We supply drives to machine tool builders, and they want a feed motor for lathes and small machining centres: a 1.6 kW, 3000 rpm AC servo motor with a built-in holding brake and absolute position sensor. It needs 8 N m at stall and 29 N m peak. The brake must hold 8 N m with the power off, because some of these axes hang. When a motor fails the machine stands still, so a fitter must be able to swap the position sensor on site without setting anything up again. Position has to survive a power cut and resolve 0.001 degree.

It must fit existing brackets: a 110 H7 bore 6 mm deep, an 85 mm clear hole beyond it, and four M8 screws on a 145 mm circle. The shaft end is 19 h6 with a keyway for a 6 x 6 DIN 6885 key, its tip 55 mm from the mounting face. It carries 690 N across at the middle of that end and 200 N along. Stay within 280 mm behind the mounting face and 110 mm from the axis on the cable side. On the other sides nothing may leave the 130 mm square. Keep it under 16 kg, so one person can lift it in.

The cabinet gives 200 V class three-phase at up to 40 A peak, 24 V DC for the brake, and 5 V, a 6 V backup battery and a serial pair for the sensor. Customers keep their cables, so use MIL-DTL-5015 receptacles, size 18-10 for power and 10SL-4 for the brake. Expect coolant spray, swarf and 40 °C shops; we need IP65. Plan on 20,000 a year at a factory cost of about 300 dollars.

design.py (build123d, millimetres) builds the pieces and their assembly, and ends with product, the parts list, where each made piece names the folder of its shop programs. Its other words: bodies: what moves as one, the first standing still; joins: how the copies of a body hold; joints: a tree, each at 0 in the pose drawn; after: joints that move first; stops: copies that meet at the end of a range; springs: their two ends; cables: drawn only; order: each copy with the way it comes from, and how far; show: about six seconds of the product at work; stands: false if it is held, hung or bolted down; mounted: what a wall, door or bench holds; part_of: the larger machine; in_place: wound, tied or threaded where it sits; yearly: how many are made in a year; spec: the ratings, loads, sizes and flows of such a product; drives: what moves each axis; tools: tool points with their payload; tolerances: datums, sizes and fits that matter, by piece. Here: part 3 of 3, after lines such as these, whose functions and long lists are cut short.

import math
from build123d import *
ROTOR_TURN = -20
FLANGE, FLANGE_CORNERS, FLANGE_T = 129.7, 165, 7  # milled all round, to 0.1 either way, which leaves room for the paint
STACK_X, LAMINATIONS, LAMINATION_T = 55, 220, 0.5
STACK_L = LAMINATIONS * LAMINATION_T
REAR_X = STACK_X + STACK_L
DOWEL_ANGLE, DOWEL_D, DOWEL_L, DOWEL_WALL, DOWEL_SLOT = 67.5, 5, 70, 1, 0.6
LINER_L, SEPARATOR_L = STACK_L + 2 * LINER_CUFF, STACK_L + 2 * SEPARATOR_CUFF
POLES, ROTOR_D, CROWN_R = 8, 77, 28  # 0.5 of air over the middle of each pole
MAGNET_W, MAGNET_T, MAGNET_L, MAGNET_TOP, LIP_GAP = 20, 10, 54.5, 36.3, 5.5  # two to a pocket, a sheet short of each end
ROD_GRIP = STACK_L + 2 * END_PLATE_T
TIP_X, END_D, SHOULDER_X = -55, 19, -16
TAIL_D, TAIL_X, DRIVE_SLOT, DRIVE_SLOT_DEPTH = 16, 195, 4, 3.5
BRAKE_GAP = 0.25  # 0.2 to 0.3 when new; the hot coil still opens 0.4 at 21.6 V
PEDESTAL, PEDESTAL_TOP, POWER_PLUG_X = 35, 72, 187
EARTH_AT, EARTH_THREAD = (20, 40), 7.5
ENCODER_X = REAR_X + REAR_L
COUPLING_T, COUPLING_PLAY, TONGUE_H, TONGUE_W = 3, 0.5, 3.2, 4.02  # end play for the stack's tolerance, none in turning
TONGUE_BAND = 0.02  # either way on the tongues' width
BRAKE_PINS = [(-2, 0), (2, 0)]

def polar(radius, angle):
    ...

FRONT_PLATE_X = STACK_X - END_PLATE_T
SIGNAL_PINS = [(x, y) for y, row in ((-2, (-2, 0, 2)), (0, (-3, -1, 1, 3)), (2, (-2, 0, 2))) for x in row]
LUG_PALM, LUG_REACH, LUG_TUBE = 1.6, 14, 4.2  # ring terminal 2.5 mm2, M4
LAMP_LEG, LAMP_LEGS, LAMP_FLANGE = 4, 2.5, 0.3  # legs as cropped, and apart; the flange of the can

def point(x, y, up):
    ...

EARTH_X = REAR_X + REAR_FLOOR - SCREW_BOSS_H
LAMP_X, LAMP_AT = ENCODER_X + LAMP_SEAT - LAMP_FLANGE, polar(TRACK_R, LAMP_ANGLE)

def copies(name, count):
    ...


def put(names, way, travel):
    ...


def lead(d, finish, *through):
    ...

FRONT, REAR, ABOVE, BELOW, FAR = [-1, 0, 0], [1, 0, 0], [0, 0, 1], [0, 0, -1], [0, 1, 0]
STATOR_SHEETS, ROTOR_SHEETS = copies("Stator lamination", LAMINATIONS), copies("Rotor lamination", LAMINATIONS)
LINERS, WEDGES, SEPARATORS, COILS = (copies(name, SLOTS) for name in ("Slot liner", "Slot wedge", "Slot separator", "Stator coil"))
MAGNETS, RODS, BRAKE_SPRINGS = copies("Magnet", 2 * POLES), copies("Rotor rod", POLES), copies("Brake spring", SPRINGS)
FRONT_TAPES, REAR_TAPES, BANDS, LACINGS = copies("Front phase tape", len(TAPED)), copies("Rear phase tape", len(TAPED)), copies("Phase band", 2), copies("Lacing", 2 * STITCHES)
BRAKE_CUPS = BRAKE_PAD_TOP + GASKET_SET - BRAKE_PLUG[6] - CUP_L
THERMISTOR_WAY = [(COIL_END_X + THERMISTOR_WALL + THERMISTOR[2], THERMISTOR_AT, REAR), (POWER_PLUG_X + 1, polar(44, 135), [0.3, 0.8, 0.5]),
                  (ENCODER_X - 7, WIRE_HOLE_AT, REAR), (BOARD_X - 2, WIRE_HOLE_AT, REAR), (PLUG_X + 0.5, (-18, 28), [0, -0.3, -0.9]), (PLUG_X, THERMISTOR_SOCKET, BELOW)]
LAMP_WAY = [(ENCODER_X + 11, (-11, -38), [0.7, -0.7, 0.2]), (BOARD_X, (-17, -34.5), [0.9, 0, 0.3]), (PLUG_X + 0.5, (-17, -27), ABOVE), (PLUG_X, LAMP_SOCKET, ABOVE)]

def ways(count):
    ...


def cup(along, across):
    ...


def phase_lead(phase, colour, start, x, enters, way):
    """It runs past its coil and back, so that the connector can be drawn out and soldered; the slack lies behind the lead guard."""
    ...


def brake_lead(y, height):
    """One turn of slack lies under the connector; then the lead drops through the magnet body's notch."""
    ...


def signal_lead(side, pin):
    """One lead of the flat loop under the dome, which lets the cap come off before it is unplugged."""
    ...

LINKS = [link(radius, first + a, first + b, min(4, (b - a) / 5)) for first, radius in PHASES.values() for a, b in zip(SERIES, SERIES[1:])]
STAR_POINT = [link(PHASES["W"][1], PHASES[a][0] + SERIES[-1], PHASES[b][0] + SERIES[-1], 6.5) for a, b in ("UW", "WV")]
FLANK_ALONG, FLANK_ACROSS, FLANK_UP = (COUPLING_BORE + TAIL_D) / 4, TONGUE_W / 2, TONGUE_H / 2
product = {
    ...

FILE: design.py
    "tools": [{"on": "Shaft-1", "at": point((TIP_X + SHOULDER_X) / 2, 0, 0), "payload_kg": 70}],
    # Supply, all from the machine's cabinet, which holds the amplifier, the fuses and the brake's surge absorber:
    #   U, V, W: 200 V class, 7.7 A rms at stall, 40 A peak; power connector, three leads of 2.5 mm2 to the coils, twelve in series a phase, in star
    #   earth: power connector, one lead of 2.5 mm2 to the earth screw in the rear housing; from there the spring pins reach every sheet of the stack
    #   brake: 24 V DC, 1.1 A, cut by the machine's stop circuit; brake connector, two leads of 0.5 mm2 to the coil
    #   encoder: 5 V 0.1 A, 6 V 15 uA backup for the turn counter alone, and the serial pair; signal connector, six leads to J1 of the board
    #   thermistor: sleeved bead and double-insulated leads, J2 of the board; infrared LED: J3 of the board, 20 mA
    "cables": [
        phase_lead("U", "red plastic", cup(1, 1), POWER_PLUG_X + 3, 72, -1),
        phase_lead("V", "white plastic", cup(-1, -1), POWER_PLUG_X, 108, 1),
        phase_lead("W", "black plastic", cup(-1, 1), POWER_PLUG_X, 72, -1),
        *LINKS,
        *STAR_POINT,
        lead(2.6, "green plastic", cup(1, -1), (point(POWER_PLUG_X + 4, -14, 52), [0, -0.9, -0.4]), (point(POWER_PLUG_X + 3.5, -22, 42), BELOW),
             (point(POWER_PLUG_X + 4, -12, 35), FAR), (point(EARTH_X - LUG_TUBE / 2, EARTH_AT[0] - LUG_REACH, EARTH_AT[1]), FAR)),
        *[brake_lead(y, BRAKE_CUPS - drop) for (y, _), drop in zip(BRAKE_PINS, (2.2, 3.6))],
        *[lead(1.3, "blue plastic", *[(point(x, y + side, up), way) for x, (y, up), way in THERMISTOR_WAY]) for side in ways(2)],
        *[lead(1, colour, (point(LAMP_X - LAMP_LEG, leg, LAMP_AT[1]), BELOW), (point(ENCODER_X + 2.5, leg, -36), BELOW),
               *[(point(x, y + side, up), way) for x, (y, up), way in LAMP_WAY])
          for colour, leg, side in zip(("red plastic", "black plastic"), (-LAMP_LEGS / 2, LAMP_LEGS / 2), ways(2))],
        *[signal_lead(side, pin) for side, pin in zip(ways(6), sorted(SIGNAL_PINS[:3] + SIGNAL_PINS[-3:]))],
    ],
    "order": [
        {"group": "stator", "steps": [
            *[put(sheet, REAR, 3) for sheet in STATOR_SHEETS],
            put(LINERS, REAR, LINER_L + 2),
            put(copies("Dowel", 4)[:2], FRONT, DOWEL_L),
            put(copies("Dowel", 4)[2:], REAR, DOWEL_L),
            put(SEPARATORS, REAR, SEPARATOR_L + 2),  # separators and wedges go in with the coil sides
            put(WEDGES, REAR, SEPARATOR_L + 2),
            *[{"put": [name], "in_place": "wound"} for name in (*BANDS, *COILS, *FRONT_TAPES, *REAR_TAPES)],
            {"put": LACINGS, "in_place": "tied"},
            {"group": "sensor", "steps": [put("Thermistor sleeve-1", REAR, 5), put("Thermistor-1", REAR, 5)]},
            put("@sensor", REAR, 5)]},
        {"group": "rear", "steps": [put("Rear housing-1", REAR, 5), put("Bearing O-ring-1", FRONT, 22), put("Grommet-1", REAR, 8),
                                    put("Earth lug-1", FRONT, 35), put("Lock washer-1", FRONT, 35), put("Earth screw-1", FRONT, 40), put("Lead guard-1", FRONT, 20)]},
        # The rotor is built up on its shaft, baked, staked, and last balanced in two planes
        {"group": "rotor", "steps": [
            put("Shaft-1", REAR, 5),
            put("Rotor pin-1", [0, *polar(1, ROTOR_TURN)], 12),
            put("Rotor end plate-1", REAR, TAIL_X - FRONT_PLATE_X + 5),
            put("Rotor sleeve-1", REAR, TAIL_X - STACK_X + 5),
            put(RODS, FRONT, ROD_GRIP + 6),
            *[put(sheet, REAR, TAIL_X - STACK_X + 5 - k * LAMINATION_T) for k, sheet in enumerate(ROTOR_SHEETS)],
            put(MAGNETS[:POLES], REAR, STACK_L + 10),
            put(MAGNETS[POLES:], REAR, MAGNET_L + 10),
            put("Rotor rear plate-1", REAR, TAIL_X - REAR_X + 5),
            put("Hub key-1", [0, *polar(1, ROTOR_TURN)], 10),
            put("Brake hub-1", FRONT, 105),
            put("Balance screw-1", FRONT, 10),
            put("Balance screw-2", REAR, 10),
            put(["Rear bearing inner-1", "Rear bearing outer-1"], REAR, 25)]},
        {"group": "disc", "steps": [put("Brake disc-1", REAR, 5), put("Brake lining-1", FRONT, 5), put("Brake lining-2", REAR, 5)]},  # cured, then faced on both sides
        {"group": "brake", "steps": [
            put("Magnet body-1", REAR, 5),
            put("Brake coil-1", REAR, 15),  # onto its bed, a first pour that has gelled
            {"put": ["Coil potting-1"], "in_place": "poured"},
            put(BRAKE_SPRINGS, REAR, 15),
            put(copies("Brake spacer", 3), REAR, 5),
            put("Armature-1", REAR, 15),
            put("@disc", REAR, 10),  # centred on a plug gauge, where the springs then keep it
            put("Counter plate-1", REAR, 5),
            put(copies("Counter plate screw", 3), REAR, 30)]},
        {"group": "front", "steps": [
            put("Front housing-1", FRONT, 5),
            put("@brake", REAR, 34),
            put(copies("Brake screw", 3), REAR, 40),
            put("Brake gasket-1", ABOVE, 5),
            put(["Brake connector-1", "Brake pins-1"], ABOVE, 12),
            put(copies("Brake connector screw", 4), ABOVE, 30)]},
        {"group": "board", "steps": [put("Encoder board-1", REAR, 5), put("Scanning chip-1", FRONT, 5)]},
        {"group": "encoder", "steps": [
            put("Encoder base-1", REAR, 5),
            put("Infrared LED-1", FRONT, 16),
            put(["Encoder bearing inner-2", "Encoder bearing outer-2"], FRONT, 17),
            put("Preload spacer-1", FRONT, 10),
            put(["Encoder bearing inner-1", "Encoder bearing outer-1"], FRONT, 8),
            put("Encoder spindle-1", FRONT, 22),
            put("Disc hub-1", REAR, 10),
            put("Turns magnet-1", REAR, 6),
            put("Code disc-1", REAR, 6),
            put("@board", REAR, 5),  # shifted on its screws to the best signal
            # On a reference table the encoder then stores its zero, taken from the spindle's slot and half slot, and its error curve: any spare fits any motor
            put(copies("Board screw", 3), REAR, 10)]},
        {"group": "cap", "steps": [
            put("Cap-1", REAR, 5),
            put("Signal gasket-1", REAR, 10),
            put(["Signal connector-1", "Signal pins-1"], REAR, 16),
            put(copies("Signal connector screw", 4), REAR, 20)]},
        put("@stator", ABOVE, 5),
        put("End ring-1", FRONT, 20),
        put("@rear", REAR, 20),
        put(copies("Tie bolt", 4), REAR, 170),
        put("Wave spring-1", FRONT, 160),
        put("@rotor", FRONT, 170),
        put("@front", FRONT, 95),  # it has no bearing yet and slides on freely, while the rotor is rocked on its guide until the teeth meet
        put(copies("Flange screw", 4), FRONT, 50),
        put(["Front bearing inner-1", "Front bearing outer-1"], FRONT, 75),  # pressed on both rings at once, with the shaft's tail on an anvil
        put("Bearing retainer-1", FRONT, 60),
        put("Circlip-1", FRONT, 60),
        put("Shaft seal-1", FRONT, 55),
        put("Power gasket-1", ABOVE, 5),
        put(["Power connector-1", "Power pins-1"], ABOVE, 15),
        put(copies("Power connector screw", 4), ABOVE, 30),
        put("Coupling-1", REAR, 20),
        put("@encoder", REAR, 15),
        put(copies("Encoder screw", 4), REAR, 30),
        put("Cap gasket-1", REAR, 25),
        put("@cap", REAR, 25),
        put(copies("Cap screw", 4), REAR, 20),
        put("Nameplate-1", ABOVE, 5),
    ],
    "show": [
        {"move": {"brake": BRAKE_GAP}, "seconds": 0.4},
        {"move": {"shaft": 1080}, "seconds": 2.4},
        {"move": {"shaft": 180}, "seconds": 2},
        {"move": {"shaft": 0}, "seconds": 0.8},
        {"move": {"brake": 0}, "seconds": 0.4},
    ],
    # Each tongue's second flank is gauged from its first
    "tolerances": {"Coupling": {"datums": [[0, FLANK_ALONG, 0], [FLANK_ALONG, -FLANK_ACROSS, -FLANK_UP], [-FLANK_ACROSS, FLANK_ALONG, COUPLING_T + FLANK_UP]],
                                "features": [{"at": [FLANK_ALONG, FLANK_ACROSS, -FLANK_UP], "place": TONGUE_BAND},
                                             {"at": [FLANK_ACROSS, FLANK_ALONG, COUPLING_T + FLANK_UP], "place": TONGUE_BAND}]}},
    "stands": False,
    "mounted": ["Front housing-1"],
    "part_of": "machine tool feed axis",
    "spec": {
        "grams": 14500,
        "size": [None, FLANGE, None],
        "volts": 200,
        "watts": 1600,
        "ip": 65,
        "mates": [["Front housing-1", "PCD 145"]],
        "loads": [{"on": "Shaft-1", "newtons": 690, "way": BELOW, "at": point((TIP_X + SHOULDER_X) / 2, 0, 0)},
                  {"on": "Shaft-1", "newtons": 200, "way": REAR, "at": point(TIP_X, 0, 0)},
                  {"joint": "shaft", "newton_metres": 29}],
    },
}
